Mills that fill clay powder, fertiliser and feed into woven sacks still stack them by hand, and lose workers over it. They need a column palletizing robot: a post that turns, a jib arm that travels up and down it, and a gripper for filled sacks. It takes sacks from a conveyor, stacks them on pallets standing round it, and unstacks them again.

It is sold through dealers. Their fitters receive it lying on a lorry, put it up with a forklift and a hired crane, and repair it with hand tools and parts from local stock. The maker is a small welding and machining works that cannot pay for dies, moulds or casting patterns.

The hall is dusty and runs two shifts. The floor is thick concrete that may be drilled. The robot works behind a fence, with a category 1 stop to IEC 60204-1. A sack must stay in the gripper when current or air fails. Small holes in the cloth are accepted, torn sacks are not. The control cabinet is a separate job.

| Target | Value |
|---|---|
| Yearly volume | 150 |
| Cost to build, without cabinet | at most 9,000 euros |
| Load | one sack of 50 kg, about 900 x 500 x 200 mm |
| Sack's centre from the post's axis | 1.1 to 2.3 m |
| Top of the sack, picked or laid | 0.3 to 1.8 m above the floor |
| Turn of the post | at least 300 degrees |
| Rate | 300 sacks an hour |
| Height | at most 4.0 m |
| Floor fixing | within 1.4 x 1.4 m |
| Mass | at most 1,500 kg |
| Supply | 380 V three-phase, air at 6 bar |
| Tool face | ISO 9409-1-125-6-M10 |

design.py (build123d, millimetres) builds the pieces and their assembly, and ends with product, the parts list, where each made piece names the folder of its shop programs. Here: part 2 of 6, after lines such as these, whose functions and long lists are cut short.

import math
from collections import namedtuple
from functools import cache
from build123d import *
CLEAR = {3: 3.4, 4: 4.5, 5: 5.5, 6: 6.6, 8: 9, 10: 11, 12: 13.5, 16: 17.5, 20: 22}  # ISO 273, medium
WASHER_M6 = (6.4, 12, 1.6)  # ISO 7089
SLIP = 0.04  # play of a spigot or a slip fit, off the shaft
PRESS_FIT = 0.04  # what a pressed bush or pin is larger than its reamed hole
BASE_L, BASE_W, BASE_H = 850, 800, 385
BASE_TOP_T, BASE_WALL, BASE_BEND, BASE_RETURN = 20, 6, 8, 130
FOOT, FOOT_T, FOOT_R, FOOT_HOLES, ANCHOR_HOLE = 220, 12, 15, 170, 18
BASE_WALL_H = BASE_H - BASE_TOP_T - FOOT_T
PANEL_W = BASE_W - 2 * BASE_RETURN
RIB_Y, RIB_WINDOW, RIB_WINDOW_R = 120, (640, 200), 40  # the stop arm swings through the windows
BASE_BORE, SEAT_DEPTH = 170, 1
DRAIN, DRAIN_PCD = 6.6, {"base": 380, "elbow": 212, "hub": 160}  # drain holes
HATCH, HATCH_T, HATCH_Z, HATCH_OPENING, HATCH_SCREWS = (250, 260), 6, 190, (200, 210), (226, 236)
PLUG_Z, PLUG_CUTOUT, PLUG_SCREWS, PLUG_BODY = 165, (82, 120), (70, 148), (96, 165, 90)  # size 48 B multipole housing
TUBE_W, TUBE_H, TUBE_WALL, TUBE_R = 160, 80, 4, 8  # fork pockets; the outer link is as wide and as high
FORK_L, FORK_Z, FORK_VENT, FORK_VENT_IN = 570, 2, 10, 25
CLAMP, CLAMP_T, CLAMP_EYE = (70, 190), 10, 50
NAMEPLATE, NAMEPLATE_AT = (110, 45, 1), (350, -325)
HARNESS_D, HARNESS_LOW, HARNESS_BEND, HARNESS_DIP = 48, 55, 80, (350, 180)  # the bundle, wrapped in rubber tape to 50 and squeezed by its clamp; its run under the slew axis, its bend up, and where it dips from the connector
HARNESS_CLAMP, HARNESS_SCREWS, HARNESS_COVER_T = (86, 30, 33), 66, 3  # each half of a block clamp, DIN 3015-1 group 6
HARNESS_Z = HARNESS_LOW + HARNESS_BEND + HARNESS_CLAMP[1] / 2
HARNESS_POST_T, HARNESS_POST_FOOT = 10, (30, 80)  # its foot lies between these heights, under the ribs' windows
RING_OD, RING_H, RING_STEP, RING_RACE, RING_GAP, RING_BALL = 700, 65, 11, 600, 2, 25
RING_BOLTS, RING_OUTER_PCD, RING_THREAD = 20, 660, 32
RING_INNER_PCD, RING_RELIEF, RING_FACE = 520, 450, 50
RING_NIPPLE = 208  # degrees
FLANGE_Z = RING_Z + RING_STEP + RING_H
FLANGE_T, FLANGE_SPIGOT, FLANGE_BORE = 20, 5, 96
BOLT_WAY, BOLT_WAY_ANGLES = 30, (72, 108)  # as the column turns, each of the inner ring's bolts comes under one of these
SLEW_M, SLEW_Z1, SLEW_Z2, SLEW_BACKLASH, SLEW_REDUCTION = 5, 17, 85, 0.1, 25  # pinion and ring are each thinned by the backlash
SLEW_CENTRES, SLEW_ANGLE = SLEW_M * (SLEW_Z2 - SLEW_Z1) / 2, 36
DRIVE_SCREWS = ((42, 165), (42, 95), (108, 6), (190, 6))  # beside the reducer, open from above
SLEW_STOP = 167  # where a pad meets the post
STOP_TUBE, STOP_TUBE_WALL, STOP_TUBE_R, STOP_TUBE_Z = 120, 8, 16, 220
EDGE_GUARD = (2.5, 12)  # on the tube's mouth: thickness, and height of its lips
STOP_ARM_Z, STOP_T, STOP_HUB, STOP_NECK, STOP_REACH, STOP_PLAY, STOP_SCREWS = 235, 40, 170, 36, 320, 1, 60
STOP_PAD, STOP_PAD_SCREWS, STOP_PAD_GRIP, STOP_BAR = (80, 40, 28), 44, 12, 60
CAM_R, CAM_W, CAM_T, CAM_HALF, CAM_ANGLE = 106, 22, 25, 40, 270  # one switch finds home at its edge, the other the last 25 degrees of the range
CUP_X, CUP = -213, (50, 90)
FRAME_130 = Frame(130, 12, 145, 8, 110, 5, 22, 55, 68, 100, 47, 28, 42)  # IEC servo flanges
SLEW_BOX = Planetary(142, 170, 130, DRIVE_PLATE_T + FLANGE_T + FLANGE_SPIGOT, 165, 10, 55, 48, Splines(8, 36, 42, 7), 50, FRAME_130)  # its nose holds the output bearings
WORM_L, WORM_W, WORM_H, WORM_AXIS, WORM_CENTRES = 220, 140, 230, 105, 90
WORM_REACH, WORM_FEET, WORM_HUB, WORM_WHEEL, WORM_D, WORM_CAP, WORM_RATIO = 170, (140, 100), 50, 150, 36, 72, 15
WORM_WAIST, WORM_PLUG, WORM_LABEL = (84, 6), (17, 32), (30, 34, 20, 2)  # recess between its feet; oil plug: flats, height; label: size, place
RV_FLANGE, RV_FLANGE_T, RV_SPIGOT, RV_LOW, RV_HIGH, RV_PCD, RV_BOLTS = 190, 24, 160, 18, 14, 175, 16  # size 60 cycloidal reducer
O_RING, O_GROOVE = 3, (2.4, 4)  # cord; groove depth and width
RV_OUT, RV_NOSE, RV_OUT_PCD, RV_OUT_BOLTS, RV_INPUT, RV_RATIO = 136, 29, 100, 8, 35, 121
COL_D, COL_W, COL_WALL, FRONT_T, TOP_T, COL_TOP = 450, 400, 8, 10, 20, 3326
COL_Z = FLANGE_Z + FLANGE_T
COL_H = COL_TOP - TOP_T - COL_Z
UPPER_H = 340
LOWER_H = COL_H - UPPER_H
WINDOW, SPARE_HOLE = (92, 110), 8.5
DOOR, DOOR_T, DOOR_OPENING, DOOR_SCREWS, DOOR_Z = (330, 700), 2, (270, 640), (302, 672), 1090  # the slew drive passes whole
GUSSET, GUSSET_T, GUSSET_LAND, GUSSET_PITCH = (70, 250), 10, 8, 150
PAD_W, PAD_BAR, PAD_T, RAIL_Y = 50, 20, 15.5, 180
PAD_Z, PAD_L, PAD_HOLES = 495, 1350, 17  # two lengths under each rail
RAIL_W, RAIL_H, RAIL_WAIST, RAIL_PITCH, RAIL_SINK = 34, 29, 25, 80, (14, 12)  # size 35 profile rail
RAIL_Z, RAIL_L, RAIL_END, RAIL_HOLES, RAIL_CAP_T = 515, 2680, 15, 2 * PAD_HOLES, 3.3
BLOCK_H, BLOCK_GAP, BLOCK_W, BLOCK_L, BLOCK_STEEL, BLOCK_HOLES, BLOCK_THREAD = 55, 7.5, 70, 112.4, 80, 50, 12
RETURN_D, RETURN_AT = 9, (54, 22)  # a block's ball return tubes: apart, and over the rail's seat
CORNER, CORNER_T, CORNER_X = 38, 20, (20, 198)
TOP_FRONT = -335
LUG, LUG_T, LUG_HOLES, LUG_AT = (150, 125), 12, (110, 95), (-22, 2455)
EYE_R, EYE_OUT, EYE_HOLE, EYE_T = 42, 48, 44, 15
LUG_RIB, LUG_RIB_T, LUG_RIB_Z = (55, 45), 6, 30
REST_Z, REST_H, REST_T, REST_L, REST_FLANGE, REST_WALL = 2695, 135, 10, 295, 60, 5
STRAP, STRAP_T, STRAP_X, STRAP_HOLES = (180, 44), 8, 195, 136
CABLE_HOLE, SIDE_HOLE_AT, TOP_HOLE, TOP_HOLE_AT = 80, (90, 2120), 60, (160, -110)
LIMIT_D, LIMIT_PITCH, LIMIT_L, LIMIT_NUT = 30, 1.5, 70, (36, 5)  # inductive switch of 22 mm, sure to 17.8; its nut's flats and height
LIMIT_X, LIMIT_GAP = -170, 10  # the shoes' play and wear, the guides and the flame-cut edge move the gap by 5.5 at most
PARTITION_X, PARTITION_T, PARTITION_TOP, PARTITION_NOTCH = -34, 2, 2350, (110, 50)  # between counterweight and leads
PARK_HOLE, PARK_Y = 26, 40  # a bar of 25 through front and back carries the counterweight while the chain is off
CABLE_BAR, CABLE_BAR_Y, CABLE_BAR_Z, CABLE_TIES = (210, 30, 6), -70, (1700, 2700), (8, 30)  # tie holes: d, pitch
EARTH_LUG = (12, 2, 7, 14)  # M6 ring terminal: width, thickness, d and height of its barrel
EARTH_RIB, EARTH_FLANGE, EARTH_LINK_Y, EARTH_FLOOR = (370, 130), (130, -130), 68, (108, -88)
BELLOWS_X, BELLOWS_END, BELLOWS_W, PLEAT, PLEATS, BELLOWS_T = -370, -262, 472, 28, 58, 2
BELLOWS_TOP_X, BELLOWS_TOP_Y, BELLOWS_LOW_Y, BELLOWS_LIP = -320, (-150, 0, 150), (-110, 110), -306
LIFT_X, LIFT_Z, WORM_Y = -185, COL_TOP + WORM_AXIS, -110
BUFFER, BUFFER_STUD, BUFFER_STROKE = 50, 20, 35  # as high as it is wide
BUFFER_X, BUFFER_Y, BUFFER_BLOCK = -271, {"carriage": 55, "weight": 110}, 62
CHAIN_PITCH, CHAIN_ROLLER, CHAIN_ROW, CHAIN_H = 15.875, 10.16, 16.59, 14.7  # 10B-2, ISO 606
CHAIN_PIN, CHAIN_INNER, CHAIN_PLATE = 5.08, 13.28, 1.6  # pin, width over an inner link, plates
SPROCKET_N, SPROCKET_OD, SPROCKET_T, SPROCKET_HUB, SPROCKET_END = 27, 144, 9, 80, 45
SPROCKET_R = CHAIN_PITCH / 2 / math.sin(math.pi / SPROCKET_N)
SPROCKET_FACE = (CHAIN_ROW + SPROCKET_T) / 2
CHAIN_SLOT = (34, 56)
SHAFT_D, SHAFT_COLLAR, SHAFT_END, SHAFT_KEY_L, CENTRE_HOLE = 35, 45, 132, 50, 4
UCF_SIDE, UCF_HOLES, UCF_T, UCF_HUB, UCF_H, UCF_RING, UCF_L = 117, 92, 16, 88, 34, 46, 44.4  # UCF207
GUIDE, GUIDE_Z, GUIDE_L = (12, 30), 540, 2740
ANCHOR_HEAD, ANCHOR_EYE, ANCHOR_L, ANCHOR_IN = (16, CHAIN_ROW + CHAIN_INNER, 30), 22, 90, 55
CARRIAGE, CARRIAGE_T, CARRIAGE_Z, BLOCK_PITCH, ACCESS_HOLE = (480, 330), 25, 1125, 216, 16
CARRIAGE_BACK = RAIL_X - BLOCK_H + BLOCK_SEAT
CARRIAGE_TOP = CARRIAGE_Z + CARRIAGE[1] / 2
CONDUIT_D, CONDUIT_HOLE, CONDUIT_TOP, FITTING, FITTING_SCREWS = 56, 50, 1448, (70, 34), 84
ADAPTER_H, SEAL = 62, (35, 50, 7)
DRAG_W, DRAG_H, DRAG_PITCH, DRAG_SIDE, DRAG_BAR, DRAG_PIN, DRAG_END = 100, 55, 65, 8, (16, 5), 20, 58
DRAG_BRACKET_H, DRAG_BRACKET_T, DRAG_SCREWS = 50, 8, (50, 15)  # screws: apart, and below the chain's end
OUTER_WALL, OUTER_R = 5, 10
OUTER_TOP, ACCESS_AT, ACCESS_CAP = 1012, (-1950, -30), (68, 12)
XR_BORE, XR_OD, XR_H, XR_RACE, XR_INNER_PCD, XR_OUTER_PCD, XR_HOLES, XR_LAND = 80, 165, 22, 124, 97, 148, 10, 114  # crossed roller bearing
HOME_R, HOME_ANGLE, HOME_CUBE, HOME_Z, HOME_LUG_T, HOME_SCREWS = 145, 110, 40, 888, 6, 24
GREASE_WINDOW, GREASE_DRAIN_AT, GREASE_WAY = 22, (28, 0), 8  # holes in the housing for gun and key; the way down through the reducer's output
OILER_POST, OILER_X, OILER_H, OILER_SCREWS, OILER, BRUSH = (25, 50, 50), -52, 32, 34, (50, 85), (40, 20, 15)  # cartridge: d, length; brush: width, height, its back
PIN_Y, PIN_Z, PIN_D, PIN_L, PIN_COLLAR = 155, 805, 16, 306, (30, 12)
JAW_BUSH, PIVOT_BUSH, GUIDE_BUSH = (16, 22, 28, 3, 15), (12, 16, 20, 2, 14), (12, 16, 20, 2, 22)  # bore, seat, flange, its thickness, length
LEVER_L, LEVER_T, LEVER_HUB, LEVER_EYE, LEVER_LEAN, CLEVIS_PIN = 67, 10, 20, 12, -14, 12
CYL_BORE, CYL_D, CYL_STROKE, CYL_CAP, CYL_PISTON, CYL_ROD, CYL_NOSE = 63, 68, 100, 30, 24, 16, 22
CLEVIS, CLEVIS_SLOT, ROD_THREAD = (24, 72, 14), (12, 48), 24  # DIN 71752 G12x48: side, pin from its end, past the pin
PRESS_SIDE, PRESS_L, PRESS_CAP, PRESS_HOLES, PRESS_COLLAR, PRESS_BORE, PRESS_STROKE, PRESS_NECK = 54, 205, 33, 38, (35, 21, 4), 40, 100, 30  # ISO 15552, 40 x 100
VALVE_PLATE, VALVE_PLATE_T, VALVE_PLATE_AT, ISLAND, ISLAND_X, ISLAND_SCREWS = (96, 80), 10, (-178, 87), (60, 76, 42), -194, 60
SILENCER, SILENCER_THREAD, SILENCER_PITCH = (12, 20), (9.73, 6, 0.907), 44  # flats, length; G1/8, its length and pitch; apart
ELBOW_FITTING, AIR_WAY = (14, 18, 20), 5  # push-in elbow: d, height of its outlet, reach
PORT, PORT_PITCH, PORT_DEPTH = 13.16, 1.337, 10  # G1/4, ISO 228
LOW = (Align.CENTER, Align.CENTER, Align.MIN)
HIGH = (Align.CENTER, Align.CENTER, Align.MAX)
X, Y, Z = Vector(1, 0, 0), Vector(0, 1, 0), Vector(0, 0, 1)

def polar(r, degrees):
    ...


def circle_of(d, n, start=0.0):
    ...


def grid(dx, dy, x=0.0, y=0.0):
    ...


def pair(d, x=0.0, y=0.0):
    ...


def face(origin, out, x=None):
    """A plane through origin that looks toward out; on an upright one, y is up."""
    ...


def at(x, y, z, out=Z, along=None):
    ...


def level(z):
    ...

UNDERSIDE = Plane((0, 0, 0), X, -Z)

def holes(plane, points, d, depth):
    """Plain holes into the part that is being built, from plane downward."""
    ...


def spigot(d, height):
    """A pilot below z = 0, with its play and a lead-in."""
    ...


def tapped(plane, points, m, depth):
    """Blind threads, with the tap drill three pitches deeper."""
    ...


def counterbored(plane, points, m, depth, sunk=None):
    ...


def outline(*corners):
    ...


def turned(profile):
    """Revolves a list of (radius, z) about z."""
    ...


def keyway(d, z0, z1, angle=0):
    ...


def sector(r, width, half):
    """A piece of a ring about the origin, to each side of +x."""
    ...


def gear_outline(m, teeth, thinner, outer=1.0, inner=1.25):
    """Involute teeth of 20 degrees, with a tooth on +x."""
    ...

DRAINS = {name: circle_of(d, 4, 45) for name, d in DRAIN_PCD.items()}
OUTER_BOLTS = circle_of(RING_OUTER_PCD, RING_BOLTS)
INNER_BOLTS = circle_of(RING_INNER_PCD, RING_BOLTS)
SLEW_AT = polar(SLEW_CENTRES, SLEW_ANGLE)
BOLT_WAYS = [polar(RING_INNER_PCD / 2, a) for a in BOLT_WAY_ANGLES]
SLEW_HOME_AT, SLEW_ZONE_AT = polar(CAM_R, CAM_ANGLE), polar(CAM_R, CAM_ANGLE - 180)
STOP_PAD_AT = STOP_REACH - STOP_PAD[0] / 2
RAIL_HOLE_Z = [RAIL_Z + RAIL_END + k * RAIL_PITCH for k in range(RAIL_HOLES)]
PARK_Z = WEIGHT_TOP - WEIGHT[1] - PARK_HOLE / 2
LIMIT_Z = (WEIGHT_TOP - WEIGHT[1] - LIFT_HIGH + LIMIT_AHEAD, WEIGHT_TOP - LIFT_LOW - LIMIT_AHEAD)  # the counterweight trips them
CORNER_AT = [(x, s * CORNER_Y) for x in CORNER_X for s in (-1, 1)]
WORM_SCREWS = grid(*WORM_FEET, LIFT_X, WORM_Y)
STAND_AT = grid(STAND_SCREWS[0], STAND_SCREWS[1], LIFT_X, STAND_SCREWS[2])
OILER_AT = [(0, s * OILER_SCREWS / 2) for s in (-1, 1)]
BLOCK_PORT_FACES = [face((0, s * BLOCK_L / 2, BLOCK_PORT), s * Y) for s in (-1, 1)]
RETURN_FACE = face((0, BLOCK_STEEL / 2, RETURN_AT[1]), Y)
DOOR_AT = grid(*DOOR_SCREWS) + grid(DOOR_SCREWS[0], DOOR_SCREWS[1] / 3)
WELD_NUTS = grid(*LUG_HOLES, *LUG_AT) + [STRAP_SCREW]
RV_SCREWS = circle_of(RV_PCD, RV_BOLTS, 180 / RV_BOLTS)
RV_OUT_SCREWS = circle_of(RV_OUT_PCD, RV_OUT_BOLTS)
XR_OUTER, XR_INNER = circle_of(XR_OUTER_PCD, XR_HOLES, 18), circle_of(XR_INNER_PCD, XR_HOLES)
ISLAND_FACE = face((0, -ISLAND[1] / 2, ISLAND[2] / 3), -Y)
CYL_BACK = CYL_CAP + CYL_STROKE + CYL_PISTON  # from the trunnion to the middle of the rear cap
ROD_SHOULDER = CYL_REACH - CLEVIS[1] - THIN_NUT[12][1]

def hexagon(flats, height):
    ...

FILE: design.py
@cache
def make_worm_case():
    """The hollow output runs along y through the origin; the worm lies above it and the motor toward +x."""
    f, rim = FRAME_130, 16
    middle = WORM_H / 2 - WORM_AXIS
    with BuildPart() as case:
        with Locations((0, 0, middle)):
            Box(WORM_L, WORM_W - 4, WORM_H)
        fillet(case.edges().filter_by(Axis.Y), 8)
        for s in (-1, 1):
            with BuildSketch(face((0, s * (WORM_W / 2 - 2), 0), s * Y)):  # each side is hollow between its rim, the round flange and the ribs
                with Locations((0, middle)):
                    RectangleRounded(WORM_L - 2 * rim, WORM_H - 2 * rim, 12)
                Circle(78, mode=Mode.SUBTRACT)
                with PolarLocations(0, 4, 45):
                    Rectangle(WORM_L, 6, align=(Align.MIN, Align.CENTER), mode=Mode.SUBTRACT)
            extrude(amount=-22, mode=Mode.SUBTRACT)
            with BuildSketch(face((0, s * (WORM_W / 2 - 2), 0), s * Y)):
                Circle(55)
                Circle(44, mode=Mode.SUBTRACT)
                with PolarLocations(66, 8, 22.5):
                    Circle(5)
            extrude(amount=-8, mode=Mode.SUBTRACT)
        front = face((-WORM_L / 2, 0, 0), -X)
        with BuildSketch(Plane.XZ):  # front and top lie back between the feet
            with Locations((0, middle)):
                Rectangle(WORM_L, WORM_H)
            with Locations((WORM_WAIST[1], middle - WORM_WAIST[1])):
                Rectangle(WORM_L, WORM_H, mode=Mode.SUBTRACT)
        extrude(amount=WORM_WAIST[0] / 2, both=True, mode=Mode.SUBTRACT)
        with BuildSketch(front.offset(-WORM_WAIST[1])):
            with Locations((0, WORM_PLUG[1])):
                RegularPolygon(WORM_PLUG[0] / 2, 6, major_radius=False)
        extrude(amount=WORM_WAIST[1])
        with BuildSketch(front.offset(-WORM_WAIST[1])):
            with Locations(WORM_LABEL[2:]):
                Rectangle(*WORM_LABEL[:2])
        extrude(amount=2)
        with BuildSketch(front):  # cooling fins and the corner holes
            with Locations((0, -57)):
                with GridLocations(13, 1, 6, 1):
                    Rectangle(8, 70)
            with Locations((0, middle)):
                with GridLocations(WORM_W - 32, WORM_H - 60, 2, 2):
                    Circle(6.5)
        extrude(amount=-14, mode=Mode.SUBTRACT)
        with Locations(at(WORM_WAIST[1] - WORM_L / 2, 0, WORM_CENTRES, -X)):
            Cylinder(WORM_CAP / 2 + 6, WORM_WAIST[1] + 6, align=LOW)
        with Locations(at(WORM_L / 2 - 1, 0, WORM_CENTRES, X)):
            Cylinder(45, 20, align=LOW)
        with Locations(at(WORM_L / 2 + 10, 0, WORM_CENTRES, X)):
            Cylinder(80, 14, align=LOW)
        with BuildSketch(face((WORM_REACH, 0, WORM_CENTRES), X)):
            RectangleRounded(f.side + 6, f.side + 6, 14)
        extrude(amount=WORM_L / 2 + 24 - WORM_REACH)
        back = face((WORM_REACH, 0, WORM_CENTRES), X)
        holes(back, [(0, 0)], f.spigot, f.spigot_h + 1)
        holes(back, [(0, 0)], WORM_D + 0.1, WORM_REACH + WORM_L / 2)
        holes(back, circle_of(f.circle, 4, 45), f.screw, 2.5 * f.screw)
        holes(face((-WORM_L / 2 - 6, 0, WORM_CENTRES), -X), [(0, 0)], WORM_CAP, 8)
        holes(face((0, WORM_W / 2, 0), Y), [(0, 0)], WORM_HUB + 0.1, WORM_W)
        holes(face((0, 20.2, 0), Y), [(0, 0)], WORM_WHEEL + 6, 40.4)
        holes(face((0, 0, -WORM_AXIS), -Z), grid(*WORM_FEET), 12, rim)
    return case.part


@cache
def make_worm_cap():
    with BuildPart() as cap:
        Cylinder(WORM_CAP / 2, 8, align=HIGH)
    return cap.part


@cache
def make_worm():
    """Along z, with the motor's flange on z = 0."""
    f = FRAME_130
    with BuildPart() as worm:
        turned([(0, 2.2 - WORM_REACH - WORM_L / 2), (WORM_D / 2, 2.2 - WORM_REACH - WORM_L / 2), (WORM_D / 2, -f.spigot_h - 1.5), (f.shaft / 2, -f.spigot_h - 1.5),
                (f.shaft / 2, -f.shaft_l), (0, -f.shaft_l)])
        keyway(f.shaft, -f.shaft_l, 0)
    return worm.part


@cache
def make_worm_wheel():
    with BuildPart() as wheel:
        Cylinder(WORM_HUB / 2, WORM_W)
        Cylinder(WORM_WHEEL / 2, 40)
        Torus(WORM_CENTRES, WORM_D / 2 + 0.3, mode=Mode.SUBTRACT)
        Hole(SHAFT_D / 2)
        keyway(SHAFT_D, -WORM_W / 2, WORM_W / 2)
    return wheel.part


O_RING_Z = RV_FLANGE_T + RV_HIGH / 2


@cache
def make_reducer_o_ring():
    """The adapter's bore squeezes it by a fifth."""
    with BuildPart() as ring:
        Torus(RV_SPIGOT / 2 - O_GROOVE[0] + O_RING / 2, O_RING / 2)
    return ring.part


@cache
def make_cycloid_case():
    r, bore, top = RV_SPIGOT / 2 - SLIP / 2, RV_OUT / 2 + 0.05, RV_FLANGE_T + RV_HIGH
    floor, low, high = RV_SPIGOT / 2 - O_GROOVE[0], O_RING_Z - O_GROOVE[1] / 2, O_RING_Z + O_GROOVE[1] / 2
    groove = [(r, low), (floor, low), (floor, high), (r, high)]
    with BuildPart() as case:
        turned([(bore, -RV_LOW), (r, -RV_LOW), (r, 0), (RV_FLANGE / 2, 0), (RV_FLANGE / 2, RV_FLANGE_T), (r, RV_FLANGE_T), *groove, (r, top), (bore, top),
                (bore, top - 3), (bore + 5, top - 8), (bore, top - 13), (bore, 13 - RV_LOW), (bore + 5, 8 - RV_LOW), (bore, 3 - RV_LOW)])
        holes(level(RV_FLANGE_T), RV_SCREWS, CLEAR[8], RV_FLANGE_T)
    return case.part


@cache
def make_cycloid_output():
    r, top = RV_OUT / 2 - SLIP / 2, RV_FLANGE_T + RV_HIGH
    with BuildPart() as output:
        turned([(0, -RV_NOSE), (r, -RV_NOSE), (r, 3 - RV_LOW), (r + 5, 8 - RV_LOW), (r, 13 - RV_LOW), (r, top - 13), (r + 5, top - 8), (r, top - 3), (r, top),
                (RV_INPUT / 2 + 0.05, top), (RV_INPUT / 2 + 0.05, 9.8), (0, 9.8)])
        holes(face((0, 0, -RV_NOSE), -Z), RV_OUT_SCREWS, 12, 25)
        holes(level(top), [GREASE_DRAIN_AT], GREASE_WAY, top + RV_NOSE)
    return output.part


@cache
def make_cycloid_input():
    f, face_z = FRAME_130, RV_FLANGE_T + ADAPTER_H
    with BuildPart() as gear:
        turned([(0, 10), (RV_INPUT / 2, 10), (RV_INPUT / 2, face_z - 8), (RV_INPUT / 2 - 1, face_z - 6), (f.shaft / 2, face_z - 6), (f.shaft / 2, face_z - f.shaft_l),
                (0, face_z - f.shaft_l)])
        keyway(f.shaft, face_z - f.shaft_l, face_z)
    return gear.part


@cache
def make_shaft_seal():
    bore, seat, width = SEAL[0] - 0.6, SEAL[1] + 0.2, SEAL[2]  # as sold: its lip and its rubber rim both press
    with BuildPart() as seal:
        turned([(bore / 2, -width + 2), (bore / 2 + 2, -width), (bore / 2 + 3, -width), (bore / 2 + 3, -2), (seat / 2 - 1.5, -2), (seat / 2 - 1.5, -width),
                (seat / 2, -width), (seat / 2, 0), (bore / 2 + 1, 0)])
    return seal.part


@cache
def make_inner_ring():
    """The slewing ring's fixed, toothed ring, with its row of balls and the lower lip seal."""
    r = RING_RACE / 2 - RING_GAP
    with BuildPart() as ring:
        turned([(RING_RELIEF / 2, 0), (r, 0), (r, RING_STEP - 4), (r + 10, RING_STEP - 1), (r + 10, RING_STEP - 0.2), (r, RING_STEP - 0.2), (r, RING_H),
                (SLEW_M * SLEW_Z2 / 2 - 0.8 * SLEW_M, RING_H),
                (SLEW_M * SLEW_Z2 / 2 - 0.8 * SLEW_M, RING_H - RING_FACE), (RING_RELIEF / 2, RING_H - RING_FACE)])
        with Locations((0, 0, (RING_H + RING_STEP) / 2)):
            Torus(RING_RACE / 2, RING_BALL / 2)
        extrude(Rot(0, 0, SLEW_ANGLE) * gear_outline(SLEW_M, SLEW_Z2, -SLEW_BACKLASH, 1.25, 1), RING_H, dir=Z, mode=Mode.SUBTRACT)
        counterbored(level(RING_H), INNER_BOLTS, 16, RING_H)
    return ring.part


@cache
def make_outer_ring():
    with BuildPart() as ring:
        turned([(RING_RACE / 2 + RING_GAP, 0), (RING_OD / 2 - 1, 0), (RING_OD / 2, 1), (RING_OD / 2, RING_H - 1), (RING_OD / 2 - 1, RING_H),
                (RING_RACE / 2 + RING_GAP, RING_H)])
        with Locations((0, 0, (RING_H - RING_STEP) / 2)):
            Torus(RING_RACE / 2, RING_BALL / 2 + 0.05, mode=Mode.SUBTRACT)
        holes(level(RING_H), OUTER_BOLTS, 16, RING_THREAD)
        nipple = face((*polar(RING_OD / 2, RING_NIPPLE), RING_H / 3), (*polar(1, RING_NIPPLE), 0))
        holes(nipple, [(0, 0)], 18, 12)
        with Locations(nipple.offset(-12)):  # the sunk grease nipple
            Cylinder(3.5, 9, align=LOW)
    return ring.part


@cache
def make_roller_outer():
    with BuildPart() as ring:
        turned([(XR_RACE / 2 + 0.1, 0), (XR_OD / 2, 0), (XR_OD / 2, XR_H), (XR_RACE / 2 + 0.1, XR_H), (XR_RACE / 2 + 0.1, XR_H / 2 + 5), (XR_RACE / 2 + 5.1, XR_H / 2),
                (XR_RACE / 2 + 0.1, XR_H / 2 - 5)])
        counterbored(UNDERSIDE, XR_OUTER, 5, XR_H)
    return ring.part


@cache
def make_roller_inner():
    with BuildPart() as ring:
        turned([(XR_BORE / 2, 0), (XR_RACE / 2, 0), (XR_RACE / 2, XR_H / 2 - 5), (XR_RACE / 2 + 5, XR_H / 2), (XR_RACE / 2, XR_H / 2 + 5), (XR_RACE / 2, XR_H),
                (XR_BORE / 2, XR_H)])
        holes(level(XR_H), XR_INNER, 5, XR_H)
    return ring.part


def rail_section(play):
    w, n, h = RAIL_W / 2 + play, RAIL_WAIST / 2 + play, RAIL_H
    half = [(w, -play), (w, 0.45 * h), (n, 0.58 * h), (n, 0.68 * h), (w, 0.8 * h), (w, 0.95 * h + play), (w - 0.05 * h, h + play)]
    return Plane.XZ * outline(*half, *[(-x, z) for x, z in reversed(half)])


@cache
def make_rail():
    """Runs along +y from the origin, its seat on z = 0."""
    spots = [(0, z - RAIL_Z) for z in RAIL_HOLE_Z]
    with BuildPart() as rail:
        extrude(rail_section(0), RAIL_L, dir=Y)
        holes(level(RAIL_H), spots, CLEAR[8], RAIL_H)
        holes(level(RAIL_H), spots, *RAIL_SINK)
    return rail.part


@cache
def make_ball_block():
    with BuildPart() as block:
        with Locations((0, 0, BLOCK_GAP)):
            Box(BLOCK_W, BLOCK_STEEL, BLOCK_H - BLOCK_GAP, align=LOW)
        extrude(rail_section(0.15), BLOCK_L, dir=Y, both=True, mode=Mode.SUBTRACT)
        holes(level(BLOCK_H), grid(BLOCK_HOLES, BLOCK_HOLES), 8, BLOCK_THREAD)
        holes(RETURN_FACE, pair(RETURN_AT[0]), RETURN_D, BLOCK_STEEL)
    return block.part


@cache
def make_ball_return():
    """A block's two moulded ends, each with its wiper and grease port, and the tubes that lead the balls back between them."""
    with BuildPart() as ends:
        with Locations((0, BLOCK_STEEL / 2, BLOCK_GAP)):
            Box(BLOCK_W - 2, (BLOCK_L - BLOCK_STEEL) / 2, BLOCK_H - BLOCK_GAP - 3, align=(Align.CENTER, Align.MIN, Align.MIN))
        extrude(rail_section(0.15), BLOCK_L, dir=Y, mode=Mode.SUBTRACT)
        with BuildSketch(RETURN_FACE):
            with Locations(*pair(RETURN_AT[0])):
                Circle(RETURN_D / 2)
        extrude(amount=-BLOCK_STEEL / 2)
        mirror(about=Plane.XZ)
        for port in BLOCK_PORT_FACES:
            holes(port, [(0, 0)], 6, 8)
    return ends.part


@cache
def make_rail_cap():
    with BuildPart() as cap:
        Cylinder(RAIL_SINK[0] / 2 + PRESS_FIT, RAIL_CAP_T, align=HIGH)
    return cap.part


@cache
def make_sprocket():
    """Along z, the chain's middle on z = 0 and the hub toward +z."""
    seat, tip = 0.505 * CHAIN_ROLLER, SPROCKET_OD / 2
    with BuildPart() as sprocket:
        with BuildSketch(level((CHAIN_ROW - SPROCKET_T) / 2), level(-SPROCKET_FACE)):
            Circle(tip)
            with PolarLocations(SPROCKET_R, SPROCKET_N):
                Circle(seat, mode=Mode.SUBTRACT)
                Polygon((-2.2, -0.88 * seat), (6, -1.5 * seat), (6, 1.5 * seat), (-2.2, 0.88 * seat), align=None, mode=Mode.SUBTRACT)
        extrude(amount=SPROCKET_T)
        Cylinder(SPROCKET_R - 10, CHAIN_ROW)
        Cylinder(SPROCKET_HUB / 2, SPROCKET_END, align=LOW)
        Hole(SHAFT_D / 2)
        keyway(SHAFT_D, -SPROCKET_FACE, SPROCKET_END)
        holes(face((-SPROCKET_HUB / 2, 0, (SPROCKET_END + SPROCKET_FACE) / 2), -X), [(0, 0)], 10, SPROCKET_HUB / 2)
    return sprocket.part


@cache
def make_bearing_housing():
    with BuildPart() as housing:
        with BuildSketch():
            RectangleRounded(UCF_SIDE, UCF_SIDE, (UCF_SIDE - UCF_HOLES) / 2)
        extrude(amount=UCF_T)
        Cone(UCF_HUB / 2 + 2, UCF_HUB / 2 - 3, UCF_H, align=LOW)
        holes(level(UCF_H), [(0, 0)], UCF_RING + 0.1, UCF_H)
        holes(level(UCF_H - 9.9), [(0, 0)], UCF_RING + 12.2, 10.2)
        holes(level(UCF_T), grid(UCF_HOLES, UCF_HOLES), 14, UCF_T)
    return housing.part


@cache
def make_bearing_insert():
    r = UCF_RING / 2
    with BuildPart() as ring:
        turned([(SHAFT_D / 2, 1.5), (r, 1.5), (r, UCF_H - 20), (r + 6, UCF_H - 20), (r + 6, UCF_H - 10), (r, UCF_H - 10), (r, UCF_L), (SHAFT_D / 2, UCF_L)])
        holes(face((-r, 0, UCF_L - 5.5), -X), [(0, 0)], 8, r)
    return ring.part


@cache
def make_chain_anchor():
    with BuildPart() as anchor:
        Box(*ANCHOR_HEAD, align=LOW)
        Cylinder(8, ANCHOR_L, align=HIGH)
        with Locations((0, 0, ANCHOR_HEAD[2])):
            Box(ANCHOR_HEAD[0], CHAIN_ROW - CHAIN_INNER, ANCHOR_HEAD[2] - ANCHOR_EYE + CHAIN_H / 2 + 1, align=HIGH, mode=Mode.SUBTRACT)
        holes(face((0, ANCHOR_HEAD[1] / 2, ANCHOR_EYE), Y), [(0, 0)], CHAIN_PIN + 0.1, ANCHOR_HEAD[1])
    return anchor.part


@cache
def make_chain_end():
    """The connecting link, its first pin along z through the origin, and the chain's first inner link beyond it along y."""
    wide, joints = ANCHOR_HEAD[1] / 2 + 0.1, [(0, k * CHAIN_PITCH) for k in range(3)]
    inner = [s * (CHAIN_ROW + t * (CHAIN_INNER - CHAIN_PLATE)) / 2 for s in (-1, 1) for t in (-1, 1)]
    plates = [(0, 0, 2 * CHAIN_PLATE), *[(0, s * (wide + CHAIN_PLATE / 2), CHAIN_PLATE) for s in (-1, 1)], *[(1, z, CHAIN_PLATE) for z in inner]]
    with BuildPart() as link:
        for k, z, thickness in plates:
            with BuildSketch(level(z)):
                with Locations((0, (k + 0.5) * CHAIN_PITCH)):
                    SlotCenterToCenter(CHAIN_PITCH, CHAIN_H, rotation=90)
            extrude(amount=thickness / 2, both=True)
        with Locations(*joints):
            Cylinder(CHAIN_PIN / 2, 2 * (wide + CHAIN_PLATE + 1.5))
        with Locations(*[(x, y, s * CHAIN_ROW / 2) for x, y in joints[1:] for s in (-1, 1)]):
            Cylinder(CHAIN_ROLLER / 2, CHAIN_INNER - CHAIN_PLATE)
    return link.part


@cache
def make_grease_cup():
    d, height = CUP
    with BuildPart() as cup:
        turned([(0, -15), (6, -15), (6, 0), (14, 0), (14, 12), (d / 2 - 4, 20), (d / 2 - 4, 0.5 * height), (d / 2, 0.5 * height), (d / 2, 0.75 * height),
                (d / 2 - 8, 0.9 * height), (6, 0.9 * height), (6, height), (0, height)])
        holes(level(15), [(0, 0)], 5, 30)
    return cup.part


@cache
def make_earth_lug():
    width, thickness, d, height = EARTH_LUG
    with BuildPart() as lug:
        with BuildSketch():
            with Locations((width / 2, 0)):
                SlotCenterToCenter(width, width)
            Circle(WASHER_M6[0] / 2, mode=Mode.SUBTRACT)
        extrude(amount=thickness)
        with Locations((width, 0, 0)):
            Cylinder(d / 2, height, align=LOW)
    return lug.part


@cache
def make_connector():
    """Bulkhead housing with its hood on, and its contact frame behind the panel."""
    with BuildPart() as housing:
        with BuildSketch():
            RectangleRounded(*PLUG_BODY[:2], 6)
        extrude(amount=6)
        with BuildSketch():
            RectangleRounded(PLUG_BODY[0] - 6, PLUG_CUTOUT[1] + 12, 8)
        extrude(amount=PLUG_BODY[2])
        Box(PLUG_CUTOUT[0] - 4, PLUG_CUTOUT[1] - 4, 20, align=HIGH)
        holes(level(6), grid(*PLUG_SCREWS), CLEAR[6], 6)
    return housing.part


@cache
def make_harness_clamp():
    """One half; the joint lies on z = 0 and the bundle runs along y."""
    with BuildPart() as half:
        Box(*HARNESS_CLAMP, align=LOW)
        holes(face((0, HARNESS_CLAMP[1] / 2, 0), Y), [(0, 0)], HARNESS_D, HARNESS_CLAMP[1])
        holes(level(HARNESS_CLAMP[2]), pair(HARNESS_SCREWS), CLEAR[6], HARNESS_CLAMP[2])
    return half.part


@cache
def make_harness_cover():
    with BuildPart() as plate:
        Box(*HARNESS_CLAMP[:2], HARNESS_COVER_T, align=LOW)
        holes(level(HARNESS_COVER_T), pair(HARNESS_SCREWS), CLEAR[6], HARNESS_COVER_T)
    return plate.part


@cache
def make_edge_guard():
    """The stop tube's mouth lies on z = 0."""
    t, lips = EDGE_GUARD
    with BuildPart() as guard:
        for over, mode in ((t, Mode.ADD), (0, Mode.SUBTRACT)):
            outside, inside = STOP_TUBE + 2 * over, STOP_TUBE - 2 * (STOP_TUBE_WALL + over)
            with BuildSketch(level(-over)):
                RectangleRounded(outside, outside, STOP_TUBE_R + over)
                RectangleRounded(inside, inside, STOP_TUBE_R - STOP_TUBE_WALL - over, mode=Mode.SUBTRACT)
            extrude(amount=lips + over, mode=mode)
        fillet(guard.edges().group_by(Axis.Z)[0], t)
    return guard.part


@cache
def make_nameplate():
    with BuildPart() as plate:
        Box(*NAMEPLATE, align=LOW)
    return plate.part


@cache
def make_bellows():
    """Pleats round three sides of the rails, with a flat frame at each end; z = 0 is the carriage's top."""
    height = COL_TOP - CARRIAGE_TOP - BELLOWS_T

    def fold(z, inset, wall=BELLOWS_T):
        x, y = BELLOWS_X + inset, BELLOWS_W / 2 - inset
        return level(z) * outline((BELLOWS_END, -y), (x, -y), (x, y), (BELLOWS_END, y), (BELLOWS_END, y - wall), (x + wall, y - wall), (x + wall, wall - y),
                                  (BELLOWS_END, wall - y))

    folds = [fold(BELLOWS_T + height * k / (2 * PLEATS), PLEAT * (k % 2)) for k in range(2 * PLEATS + 1)]
    with BuildPart() as bellows:
        loft(folds, ruled=True)
        for z, x, ys in ((0, CARRIAGE_BACK - CARRIAGE_T / 2, BELLOWS_LOW_Y), (height + BELLOWS_T, BELLOWS_TOP_X, BELLOWS_TOP_Y)):
            with BuildSketch(level(z)):
                with Locations((BELLOWS_X, 0)):
                    Rectangle(BELLOWS_END - BELLOWS_X, BELLOWS_W, align=(Align.MIN, Align.CENTER))
                with Locations((BELLOWS_LIP, 0)):
                    Rectangle(BELLOWS_END - BELLOWS_LIP, BELLOWS_W - 2 * PLEAT, align=(Align.MIN, Align.CENTER), mode=Mode.SUBTRACT)
                with Locations(*[(x, y) for y in ys]):
                    Circle(CLEAR[5] / 2, mode=Mode.SUBTRACT)
            extrude(amount=BELLOWS_T)
    return bellows.part

def drag_leaves(outer, way, length):
    """A pair of side leaves round a pivot at the origin: the outer ones have its holes, the inner ones its pins."""
    r, half = DRAG_H / 2 - 1, DRAG_SIDE / 2
    with BuildPart() as leaves:
        with BuildSketch(level(DRAG_W / 2 - half if outer else DRAG_W / 2 - DRAG_SIDE)):
            Circle(r)
            with Locations((way * length / 2, 0)):
                Rectangle(length, 2 * r)
            if outer:
                Circle(DRAG_PIN / 2 + 0.1, mode=Mode.SUBTRACT)
            if length < DRAG_END:
                with Locations((way * DRAG_PITCH, 0)):
                    Circle(r + 0.3, mode=Mode.SUBTRACT)
        extrude(amount=half if outer else half - 0.2)
        if not outer:
            with Locations((0, 0, DRAG_W / 2 - 1)):
                Cylinder(DRAG_PIN / 2, half, align=HIGH)
        mirror(about=Plane.XY)
    return leaves.part


@cache
def make_drag_link():
    """From the pivot at its origin to the next along x; its width lies along z."""
    reach = DRAG_PITCH - 13
    with BuildPart() as link:
        add(drag_leaves(True, 1, reach))
        add(Pos(DRAG_PITCH, 0) * drag_leaves(False, -1, reach))
        with Locations(*[(DRAG_PITCH / 2, s * (DRAG_H - 2 - DRAG_BAR[1]) / 2) for s in (-1, 1)]):
            Box(*DRAG_BAR, DRAG_W)
    return link.part


@cache
def make_drag_end(outer):
    with BuildPart() as end:
        add(drag_leaves(outer, -1, DRAG_END))
        with Locations((-DRAG_END, DRAG_H / 2)):
            Box(2 * DRAG_SCREWS[1], DRAG_BAR[1], DRAG_W, align=(Align.MIN, Align.MAX, Align.CENTER))
        holes(Plane((DRAG_SCREWS[1] - DRAG_END, DRAG_H / 2, 0), Z, Y), pair(DRAG_SCREWS[0]), CLEAR[6], DRAG_BAR[1])
    return end.part


@cache
def make_conduit_fitting():
    d, height = FITTING
    with BuildPart() as fitting:
        with BuildSketch():
            SlotCenterToCenter(FITTING_SCREWS, 16)
        extrude(amount=4)
        turned([(0, 0), (d / 2, 0), (d / 2, 0.4 * height), (d / 2 - 2, 0.4 * height), (d / 2 - 2, 0.55 * height), (d / 2, 0.55 * height), (d / 2, height), (0, height)])
        holes(level(height), [(0, 0)], CONDUIT_D + 1, height - 6)
        holes(level(6), [(0, 0)], CONDUIT_HOLE - 2, 6)
        holes(level(4), pair(FITTING_SCREWS), CLEAR[4], 4)
    return fitting.part


@cache
def make_access_cap():
    r = CONDUIT_HOLE / 2
    with BuildPart() as cap:
        turned([(r - 3, -OUTER_WALL - 3), (r - 0.5, -OUTER_WALL - 3), (r + 1, -OUTER_WALL), (r, -OUTER_WALL), (r, 0), (ACCESS_CAP[0] / 2, 0),
                (ACCESS_CAP[0] / 2, ACCESS_CAP[1] - 2), (ACCESS_CAP[0] / 2 - 2, ACCESS_CAP[1]),
                (0, ACCESS_CAP[1]), (0, ACCESS_CAP[1] - 4), (r - 3, ACCESS_CAP[1] - 4)])
    return cap.part


@cache
def make_home_sensor():
    with BuildPart() as cube:
        Box(HOME_CUBE, HOME_CUBE, HOME_CUBE, align=LOW)
        fillet(cube.edges().filter_by(Axis.Z), 6)
        holes(level(HOME_CUBE), [(0, -HOME_SCREWS / 2), (0, HOME_SCREWS / 2)], 5, 12)
    return cube.part


def air_ports(width, heights, cap):
    """The front and the rear port on the +x side, each with its drilling to the bore."""
    x = width / 2 - PORT_DEPTH - AIR_WAY / 2 - 1
    for z, way in zip(heights, (Z, -Z)):
        holes(face((width / 2, 0, z), X), [(0, 0)], PORT, PORT_DEPTH)
        holes(face((width / 2, 0, z), X), [(0, 0)], AIR_WAY + 1, PORT_DEPTH + AIR_WAY + 2)
        holes(face((x, 0, z), way), [(0, 0)], AIR_WAY, cap / 2 + 1)


@cache
def make_jaw_cylinder():
    """The trunnion runs along y through the origin, the rod points to +z, and the ports face +x."""
    with BuildPart() as body:
        turned([(0, -CYL_BACK - CYL_CAP / 2), (CYL_D / 2 - 3, -CYL_BACK - CYL_CAP / 2), (CYL_D / 2, 3 - CYL_BACK - CYL_CAP / 2), (CYL_D / 2, CYL_CAP / 2),
                (16, CYL_CAP / 2), (16, CYL_NOSE), (0, CYL_NOSE)])
        with Locations(at(0, 0, 0, Y)):
            Cylinder(9, CYL_D)
            Cylinder(PIVOT_BUSH[0] / 2 - SLIP / 2, CYL_D + 2 * PIVOT_BUSH[4])
        holes(level(-CYL_CAP / 2), [(0, 0)], CYL_BORE, CYL_STROKE + CYL_PISTON)
        holes(level(CYL_NOSE), [(0, 0)], CYL_ROD + 0.1, CYL_NOSE + CYL_CAP / 2)
        air_ports(CYL_D, (0, -CYL_BACK), CYL_CAP)
    return body.part


def piston_rod(bore, back, shoulder):
    turned([(0, back), (bore / 2 - 0.05, back), (bore / 2 - 0.05, back + CYL_PISTON), (CYL_ROD / 2, back + CYL_PISTON), (CYL_ROD / 2, shoulder), (6, shoulder),
            (6, shoulder + ROD_THREAD), (0, shoulder + ROD_THREAD)])


@cache
def make_jaw_rod():
    with BuildPart() as rod:
        piston_rod(CYL_BORE, CYL_CAP / 2 - CYL_BACK, ROD_SHOULDER)
    return rod.part


@cache
def make_clevis():
    """Its pin runs along y through the origin; the thread lies toward -z."""
    side, back, past = CLEVIS
    with BuildPart() as clevis:
        with Locations((0, 0, past)):
            Box(side, side, past + CLEVIS_SLOT[1] + 6, align=HIGH)
        chamfer(clevis.edges().filter_by(Axis.Y).group_by(Axis.Z)[-1], 6)
        with Locations((0, 0, -back)):
            Cylinder(10, back - CLEVIS_SLOT[1], align=LOW)
        with Locations((0, 0, past)):
            Box(side, CLEVIS_SLOT[0], past + CLEVIS_SLOT[1], align=HIGH, mode=Mode.SUBTRACT)
        holes(face((0, side / 2, 0), Y), [(0, 0)], CLEVIS_PIN, side)
        holes(face((0, 0, -back), -Z), [(0, 0)], 12, back - CLEVIS_SLOT[1])
    return clevis.part


@cache
def make_clevis_pin():
    r, groove = CLEVIS_PIN / 2 - SLIP / 2, -CLEVIS[0] - 0.3
    with BuildPart() as pin:
        turned([(0, groove - 4), (r, groove - 4), (r, groove - 1.15), (4.5, groove - 1.15), (4.5, groove), (r, groove), (r, 0), (9, 0), (9, 3), (0, 3)])
    return pin.part


@cache
def make_e_clip():
    with BuildPart() as clip:  # DIN 6799, groove 9
        with BuildSketch():
            Circle(9.25)
            Circle(4.5, mode=Mode.SUBTRACT)
            Polygon((0, 0), (2.4, -3.8), (10, -6), (10, 6), (2.4, 3.8), align=None, mode=Mode.SUBTRACT)
        extrude(amount=1.1)
    return clip.part


@cache
def make_press_cylinder():
    """The front face lies on z = 0, the rod points to +z, and the ports face +x."""
    collar, front, rear = PRESS_COLLAR
    with BuildPart() as body:
        for z, side, height in ((0, PRESS_SIDE, PRESS_CAP), (0, PRESS_SIDE - 3, PRESS_L), (PRESS_CAP - PRESS_L, PRESS_SIDE, PRESS_CAP)):
            with BuildSketch(level(z)):
                RectangleRounded(side, side, 6)
            extrude(amount=-height)
        with Locations((0, 0, -PRESS_L - rear)):
            Cylinder(collar / 2 - SLIP, PRESS_L + rear + front, align=LOW)
        holes(level((PRESS_STROKE + CYL_PISTON - PRESS_L) / 2), [(0, 0)], PRESS_BORE, PRESS_STROKE + CYL_PISTON)
        holes(level(front), [(0, 0)], CYL_ROD + 0.1, PRESS_L / 2)
        for plane in (level(0), face((0, 0, -PRESS_L), -Z)):
            holes(plane, grid(PRESS_HOLES, PRESS_HOLES), 6, 16)
        air_ports(PRESS_SIDE, (-PRESS_CAP / 2, PRESS_CAP / 2 - PRESS_L), PRESS_L - PRESS_STROKE - CYL_PISTON - PRESS_CAP)
    return body.part


@cache
def make_press_rod():
    with BuildPart() as rod:  # drawn fully out
        piston_rod(PRESS_BORE, (PRESS_STROKE - CYL_PISTON - PRESS_L) / 2, PRESS_NECK + PRESS_STROKE)
    return rod.part


@cache
def make_air_elbow():
    """One-way flow control, G1/4 down from z = 0, with a swivelling push-in outlet toward +x."""
    d, height, reach = ELBOW_FITTING
    with BuildPart() as elbow:
        turned([(0, -8), (PORT / 2, -8), (PORT / 2, 0), (8, 0), (8, 6), (d / 2, 6), (d / 2, height + d / 2 + 1), (0, height + d / 2 + 1)])
        with Locations(at(0, 0, height, X)):
            Cylinder(d / 2 - 0.5, reach, align=LOW)
        holes(level(height + AIR_WAY / 2 + 1), [(0, 0)], AIR_WAY + 1, height + AIR_WAY + 8)
        holes(face((reach, 0, height), X), [(0, 0)], AIR_WAY, reach)
    return elbow.part


@cache
def make_valve_island():
    """A manifold with three 5/2 valves; supply and plug face +x, the exhaust ports -y."""
    with BuildPart() as island:
        Box(ISLAND[0], ISLAND[1], ISLAND[2] - 10, align=LOW)
        with GridLocations(1, ISLAND[1] / 3, 1, 3):
            Box(ISLAND[0], ISLAND[1] / 3 - 3, ISLAND[2], align=LOW)
        holes(UNDERSIDE, [(0, -ISLAND_SCREWS / 2), (0, ISLAND_SCREWS / 2)], 5, 12)
        holes(ISLAND_FACE, pair(SILENCER_PITCH), SILENCER_THREAD[0], PORT_DEPTH)
    return island.part


@cache
def make_silencer():
    (flats, length), (d, thread, _) = SILENCER, SILENCER_THREAD
    with BuildPart() as silencer:
        hexagon(flats, 4)
        turned([(0, -thread), (d / 2, -thread), (d / 2, 4), (0.35 * d, length), (0, length)])
        holes(level(4), [(0, 0)], AIR_WAY, thread + 4)
    return silencer.part


@cache
def make_pin_collar():
    with BuildPart() as collar:
        Cylinder(PIN_COLLAR[0] / 2, PIN_COLLAR[1], align=LOW)
        Hole(PIN_D / 2)
        holes(face((PIN_COLLAR[0] / 2, 0, PIN_COLLAR[1] / 2), X), [(0, 0)], 6, PIN_COLLAR[0] / 2)
    return collar.part


# ================================================================ base
@cache
def make_base_top():
    with BuildPart() as top:
        with BuildSketch():
            RectangleRounded(BASE_L, BASE_W, BASE_BEND + BASE_WALL)
            Circle(BASE_BORE / 2, mode=Mode.SUBTRACT)
        extrude(amount=BASE_TOP_T)
        with BuildSketch(level(BASE_TOP_T)):  # the ring's seat and pilot, milled after welding
            Circle(RING_RACE / 2 - RING_GAP + 0.1)
            Circle(RING_RELIEF / 2 - 5, mode=Mode.SUBTRACT)
        extrude(amount=-SEAT_DEPTH, mode=Mode.SUBTRACT)
        holes(level(BASE_TOP_T), INNER_BOLTS, 16, BASE_TOP_T)
        holes(level(BASE_TOP_T), DRAINS["base"], DRAIN, BASE_TOP_T)
    return top.part


@cache
def make_base_side():
    with BuildPart() as side:
        with BuildSketch(Plane.XZ):
            RectangleRounded(BASE_L, 3 * BASE_RETURN, BASE_BEND + BASE_WALL, align=(Align.CENTER, Align.MIN))
            with Locations((0, BASE_WALL)):
                RectangleRounded(BASE_L - 2 * BASE_WALL, 3 * BASE_RETURN, BASE_BEND, align=(Align.CENTER, Align.MIN), mode=Mode.SUBTRACT)
            Rectangle(BASE_L, BASE_RETURN, align=(Align.CENTER, Align.MIN), mode=Mode.INTERSECT)
        extrude(amount=BASE_WALL_H / 2, both=True)
    return side.part


@cache
def make_base_front():
    with BuildPart() as panel:
        Box(PANEL_W, BASE_WALL_H, BASE_WALL, align=LOW)
    return panel.part


BASE_MID = FOOT_T + BASE_WALL_H / 2


@cache
def make_base_back():
    with BuildPart() as panel:
        with BuildSketch():
            Rectangle(PANEL_W, BASE_WALL_H)
            with Locations((0, HATCH_Z - BASE_MID)):
                RectangleRounded(*HATCH_OPENING, 15, mode=Mode.SUBTRACT)
        extrude(amount=BASE_WALL)
        holes(level(BASE_WALL), grid(*HATCH_SCREWS, 0, HATCH_Z - BASE_MID), 6, BASE_WALL)
    return panel.part


@cache
def make_base_rib():
    with BuildPart() as rib:
        with BuildSketch():
            Rectangle(BASE_L - 2 * BASE_WALL, BASE_WALL_H)
            RectangleRounded(*RIB_WINDOW, RIB_WINDOW_R, mode=Mode.SUBTRACT)
        extrude(amount=BASE_WALL)
        holes(level(BASE_WALL), [(EARTH_RIB[0], EARTH_RIB[1] - BASE_MID)], 6, BASE_WALL)
    return rib.part


@cache
def make_foot():
    with BuildPart() as foot:
        with BuildSketch():
            RectangleRounded(FOOT, FOOT, FOOT_R)
        extrude(amount=FOOT_T)
        holes(level(FOOT_T), grid(FOOT_HOLES, FOOT_HOLES), ANCHOR_HOLE, FOOT_T)
    return foot.part


def box_section(w, h, wall, r):
    with BuildSketch(Plane.YZ) as section:
        RectangleRounded(w, h, r)
        RectangleRounded(w - 2 * wall, h - 2 * wall, r - wall, mode=Mode.SUBTRACT)
    return section.sketch


@cache
def make_fork_pocket():
    with BuildPart() as tube:
        extrude(box_section(TUBE_W, TUBE_H, TUBE_WALL, TUBE_R), FORK_L / 2, both=True)
        holes(level(TUBE_H / 2), [(0, TUBE_W / 2 - FORK_VENT_IN)], FORK_VENT, TUBE_WALL)
    return tube.part


@cache
def make_floor_clamp():
    with BuildPart() as clamp:
        with BuildSketch():
            with Locations((0, CLAMP[1] / 2 - CLAMP_EYE)):
                RectangleRounded(*CLAMP, 12)
        extrude(amount=CLAMP_T)
        holes(level(CLAMP_T), [(0, 0)], CLEAR[20], CLAMP_T)
    return clamp.part


@cache
def make_base_hatch():
    with BuildPart() as hatch:
        with BuildSketch():
            RectangleRounded(*HATCH, 8)
            with Locations((0, PLUG_Z - HATCH_Z)):
                RectangleRounded(*PLUG_CUTOUT, 2, mode=Mode.SUBTRACT)
        extrude(amount=HATCH_T)
        holes(level(HATCH_T), grid(*HATCH_SCREWS), CLEAR[6], HATCH_T)
        holes(level(HATCH_T), grid(*PLUG_SCREWS, 0, PLUG_Z - HATCH_Z), 6, HATCH_T)
    return hatch.part


@cache
def make_slew_stop():
    """The slew axis stands at its origin: a wedge whose flanks meet the pads squarely, on a bar between the ribs and the front."""
    back, near = BASE_WALL - BASE_L / 2, STOP_REACH - STOP_PAD[0]
    out, aside = Vector(*polar(1, SLEW_STOP)), Vector(*polar(STOP_NECK / 2 + STOP_PAD[2], SLEW_STOP + 90))
    tip, root = (out * along + aside for along in (near, (back + STOP_BAR - aside.X) / out.X))
    half = [(tip.X, tip.Y), (root.X, root.Y), (root.X, RIB_Y), (back, RIB_Y)]
    with BuildPart() as stop:
        extrude(outline(*half, *[(x, -y) for x, y in reversed(half)]), STOP_T, dir=Z)
    return stop.part


@cache
def make_harness_post():
    """Stands between the ribs and holds the harness on the slew axis, so that no twist reaches the connector; y = 0 is the floor."""
    (low, high), w, top = HARNESS_POST_FOOT, HARNESS_CLAMP[0] / 2, HARNESS_Z + HARNESS_CLAMP[1] / 2
    half = [(RIB_Y, low), (RIB_Y, high), (w, high), (w, top)]
    with BuildPart() as post:
        extrude(outline(*half, *[(-x, y) for x, y in reversed(half)]), HARNESS_POST_T, dir=Z)
        holes(level(HARNESS_POST_T), pair(HARNESS_SCREWS, 0, HARNESS_Z), 6, HARNESS_POST_T)
    return post.part


@cache
def make_zone_cam():
    with BuildPart() as cam:
        extrude(sector(CAM_R - CAM_W / 2, CAM_W, CAM_HALF), CAM_T)
    return cam.part


# ================================================================ column
FLANGE_PILOT = RING_RACE + 2 * RING_GAP - 0.1


@cache
def make_column_flange():
    """z = 0 is its seat on the ring; the spigot below centres it in the ring."""
    whole = FLANGE_T + FLANGE_SPIGOT
    with BuildPart() as flange:
        Cylinder(RING_OD / 2, FLANGE_T, align=LOW)
        spigot(FLANGE_PILOT + SLIP, FLANGE_SPIGOT)
        holes(level(FLANGE_T), [(0, 0)], FLANGE_BORE, whole)
        holes(level(FLANGE_T), OUTER_BOLTS, CLEAR[16], FLANGE_T)
        holes(level(FLANGE_T), [SLEW_AT], SLEW_BOX.spigot, whole)
        holes(level(FLANGE_T), BOLT_WAYS, BOLT_WAY, whole)
        holes(level(FLANGE_T), [*DRIVE_SCREWS, SLEW_HOME_AT, SLEW_ZONE_AT, (CUP_X, 0)], 12, whole)
        tapped(level(FLANGE_T), [EARTH_FLANGE], 6, 10)
    return flange.part


@cache
def make_stop_tube():
    """Takes the leads up, and the stop's torque down into the base."""
    with BuildPart() as tube:
        with BuildSketch():
            RectangleRounded(STOP_TUBE, STOP_TUBE, STOP_TUBE_R)
            RectangleRounded(STOP_TUBE - 2 * STOP_TUBE_WALL, STOP_TUBE - 2 * STOP_TUBE_WALL, STOP_TUBE_R - STOP_TUBE_WALL, mode=Mode.SUBTRACT)
        extrude(amount=FLANGE_Z - FLANGE_SPIGOT - STOP_TUBE_Z)
        holes(face((0, -STOP_TUBE / 2, STOP_ARM_Z + STOP_T / 2 - STOP_TUBE_Z), -Y), pair(STOP_SCREWS), 10, STOP_TUBE_WALL)
    return tube.part


@cache
def make_stop_arm():
    """Bears the drive's peak torque; a run-on at full speed bends it, and it is changed through the hatch."""
    hub, neck = STOP_HUB / 2, STOP_NECK / 2
    half = [(-hub, hub), (hub, hub), (STOP_REACH - STOP_PAD[0], neck), (STOP_REACH, neck)]
    with BuildPart() as arm:
        extrude(outline(*half, *[(x, -y) for x, y in reversed(half)]), STOP_T, dir=Z)
        with BuildSketch():
            with Locations((0, STOP_PLAY / 2)):  # the screws draw its near side onto the tube
                RectangleRounded(STOP_TUBE + STOP_PLAY, STOP_TUBE + STOP_PLAY, STOP_TUBE_R - STOP_TUBE_WALL)
        extrude(amount=STOP_T, mode=Mode.SUBTRACT)
        holes(face((0, -hub, STOP_T / 2), -Y), pair(STOP_SCREWS), CLEAR[10], hub)
        holes(face((STOP_PAD_AT, -neck, STOP_T / 2), -Y), pair(STOP_PAD_SCREWS), 8, STOP_NECK)
    return arm.part


WALL = (Align.CENTER, Align.MIN)


@cache
def make_column_front():
    with BuildPart() as wall:
        with BuildSketch():
            Rectangle(COL_W, COL_H, align=WALL)
            RectangleRounded(WINDOW[0], 2 * WINDOW[1], 5, mode=Mode.SUBTRACT)
        extrude(amount=FRONT_T)
        holes(level(FRONT_T), [(0, z - COL_Z) for z in RAIL_HOLE_Z[1:]], SPARE_HOLE, FRONT_T)
        holes(level(FRONT_T), [(-PARK_Y, PARK_Z - COL_Z)], PARK_HOLE, FRONT_T)
    return wall.part


@cache
def make_column_back():
    with BuildPart() as wall:
        with BuildSketch():
            Rectangle(COL_W - 2 * COL_WALL, COL_H, align=WALL)
            with Locations((0, DOOR_Z - COL_Z)):
                RectangleRounded(*DOOR_OPENING, 30, mode=Mode.SUBTRACT)
        extrude(amount=COL_WALL)
        holes(level(COL_WALL), [(x, y + DOOR_Z - COL_Z) for x, y in DOOR_AT], 6, COL_WALL)
        holes(level(COL_WALL), [(PARK_Y, PARK_Z - COL_Z)], PARK_HOLE, COL_WALL)
    return wall.part


@cache
def make_partition():
    with BuildPart() as wall:
        with BuildSketch():
            Rectangle(COL_W - 2 * COL_WALL, PARTITION_TOP - COL_Z, align=WALL)
            RectangleRounded(PARTITION_NOTCH[0], 2 * PARTITION_NOTCH[1], 10, mode=Mode.SUBTRACT)
        extrude(amount=PARTITION_T)
    return wall.part


def side_wall():
    Box(COL_D, LOWER_H, COL_WALL, align=(Align.CENTER, Align.MIN, Align.MIN))
    holes(level(COL_WALL), [(x, z - COL_Z) for x, z in WELD_NUTS], CLEAR[12], COL_WALL)


@cache
def make_near_side():
    with BuildPart() as wall:
        side_wall()
    return wall.part


@cache
def make_far_side():
    with BuildPart() as wall:
        side_wall()
        holes(level(COL_WALL), [(SIDE_HOLE_AT[0], SIDE_HOLE_AT[1] - COL_Z)], CABLE_HOLE, COL_WALL)
        holes(level(COL_WALL), [(LIMIT_X, LIMIT_Z[0] - COL_Z)], LIMIT_D, COL_WALL)
    return wall.part


@cache
def make_near_upper_side():
    with BuildPart() as wall:
        Box(COL_D, UPPER_H, COL_WALL, align=(Align.CENTER, Align.MIN, Align.MIN))
    return wall.part


UPPER_Z = COL_Z + LOWER_H


@cache
def make_far_upper_side():
    with BuildPart() as wall:
        add(make_near_upper_side())
        holes(level(COL_WALL), [(LIMIT_X, LIMIT_Z[1] - UPPER_Z)], LIMIT_D, COL_WALL)
    return wall.part


def gusset(size, thickness):
    w, h = size
    extrude(outline((0, 0), (w, 0), (w, GUSSET_LAND), (GUSSET_LAND / 2, h), (0, h)), thickness, dir=Z)


@cache
def make_column_gusset():
    with BuildPart() as plate:
        gusset(GUSSET, GUSSET_T)
    return plate.part


@cache
def make_rail_pad():
    """The rail's centre line is its x axis; the rail lies against the shoulder on +y."""
    with BuildPart() as pad:
        with Locations((0, RAIL_Y - COL_W / 2, 0)):
            Box(PAD_L, PAD_W, PAD_BAR, align=(Align.CENTER, Align.MIN, Align.MIN))
        with Locations((0, RAIL_W / 2, PAD_T)):
            Box(PAD_L, PAD_W, PAD_BAR, align=(Align.CENTER, Align.MAX, Align.MIN), mode=Mode.SUBTRACT)
        holes(level(PAD_T), [((k - (PAD_HOLES - 1) / 2) * RAIL_PITCH, 0) for k in range(PAD_HOLES)], 8, PAD_T)
    return pad.part


@cache
def make_buffer_block():
    with BuildPart() as block:
        Box(BUFFER, BUFFER, BUFFER_BLOCK, align=(Align.CENTER, Align.MIN, Align.MIN))
    return block.part


@cache
def make_weight_guide():
    with BuildPart() as guide:
        Box(*GUIDE, GUIDE_L, align=LOW)
    return guide.part


@cache
def make_corner_block():
    with BuildPart() as block:
        Box(CORNER, CORNER, CORNER_T, align=LOW)
        holes(level(CORNER_T), [(0, 0)], 12, CORNER_T)
    return block.part


@cache
def make_column_door():
    with BuildPart() as door:
        with BuildSketch():
            RectangleRounded(*DOOR, 12)
        extrude(amount=DOOR_T)
        holes(level(DOOR_T), DOOR_AT, CLEAR[6], DOOR_T)
    return door.part


@cache
def make_cable_bar():
    """Welded on edge inside the back wall; the rising leads are tied to it, clear of the counterweight."""
    (_, width, thickness), (d, pitch) = CABLE_BAR, CABLE_TIES
    with BuildPart() as bar:
        Box(*CABLE_BAR, align=(Align.CENTER, Align.MIN, Align.MIN))
        holes(level(thickness), [(k * pitch, width - 1.5 * d) for k in range(-3, 4)], d, thickness)
    return bar.part


@cache
def make_top_plate():
    with BuildPart() as plate:
        with BuildSketch():
            with Locations((TOP_FRONT, 0)):
                Rectangle(COL_D / 2 - TOP_FRONT, COL_W, align=(Align.MIN, Align.CENTER))
            with Locations(*pair(2 * SPROCKET_R, LIFT_X)):
                RectangleRounded(*CHAIN_SLOT, 10, mode=Mode.SUBTRACT)
        extrude(amount=TOP_T)
        holes(level(TOP_T), [TOP_HOLE_AT], TOP_HOLE, TOP_T)
        counterbored(level(TOP_T), CORNER_AT, 12, TOP_T)
        counterbored(UNDERSIDE, [(x, -y) for x, y in WORM_SCREWS], 12, TOP_T)
        holes(level(TOP_T), STAND_AT, 12, TOP_T)
        tapped(level(TOP_T), [(BELLOWS_TOP_X, y) for y in BELLOWS_TOP_Y], 5, 11)
        holes(level(TOP_T), [(OILER_X, y) for _, y in OILER_AT], 6, TOP_T)
    return plate.part


@cache
def make_lug_plate():
    with BuildPart() as plate:
        with BuildSketch():
            RectangleRounded(*LUG, 6)
        extrude(amount=LUG_T)
        holes(level(LUG_T), grid(*LUG_HOLES), CLEAR[12], LUG_T)
    return plate.part


def eye(width, reach, thickness):
    """A plate that stands on y = 0 and ends in a half round about (0, reach)."""
    with BuildSketch() as sketch:
        Rectangle(width, reach, align=WALL)
        with Locations((0, reach)):
            Circle(width / 2)
    extrude(sketch.sketch, thickness)


@cache
def make_lug_eye():
    with BuildPart() as plate:
        eye(2 * EYE_R, EYE_OUT, EYE_T)
        holes(level(EYE_T), [(0, EYE_OUT)], EYE_HOLE, EYE_T)
    return plate.part


@cache
def make_lug_rib():
    with BuildPart() as rib:
        gusset(LUG_RIB, LUG_RIB_T)
    return rib.part


@cache
def make_rest_plate():
    with BuildPart() as plate:
        Box(COL_W, REST_H, REST_T, align=LOW)
    return plate.part


@cache
def make_rest_leg():
    """One of the two channels that the column lies on in transport; its web lies on y = 0."""
    with BuildPart() as leg:
        with BuildSketch():
            Rectangle(REST_H, REST_FLANGE, align=WALL)
            with Locations((0, REST_WALL)):
                Rectangle(REST_H - 2 * REST_WALL, REST_FLANGE, align=WALL, mode=Mode.SUBTRACT)
        extrude(amount=REST_L)
    return leg.part


@cache
def make_rest_foot():
    with BuildPart() as foot:
        Box(REST_H, REST_FLANGE, REST_WALL, align=(Align.CENTER, Align.MIN, Align.MIN))
    return foot.part


@cache
def make_rest_strap():
    with BuildPart() as strap:
        with BuildSketch():
            RectangleRounded(*STRAP, 3)
        extrude(amount=STRAP_T)
        holes(level(STRAP_T), pair(STRAP_HOLES), CLEAR[12], STRAP_T)
    return strap.part
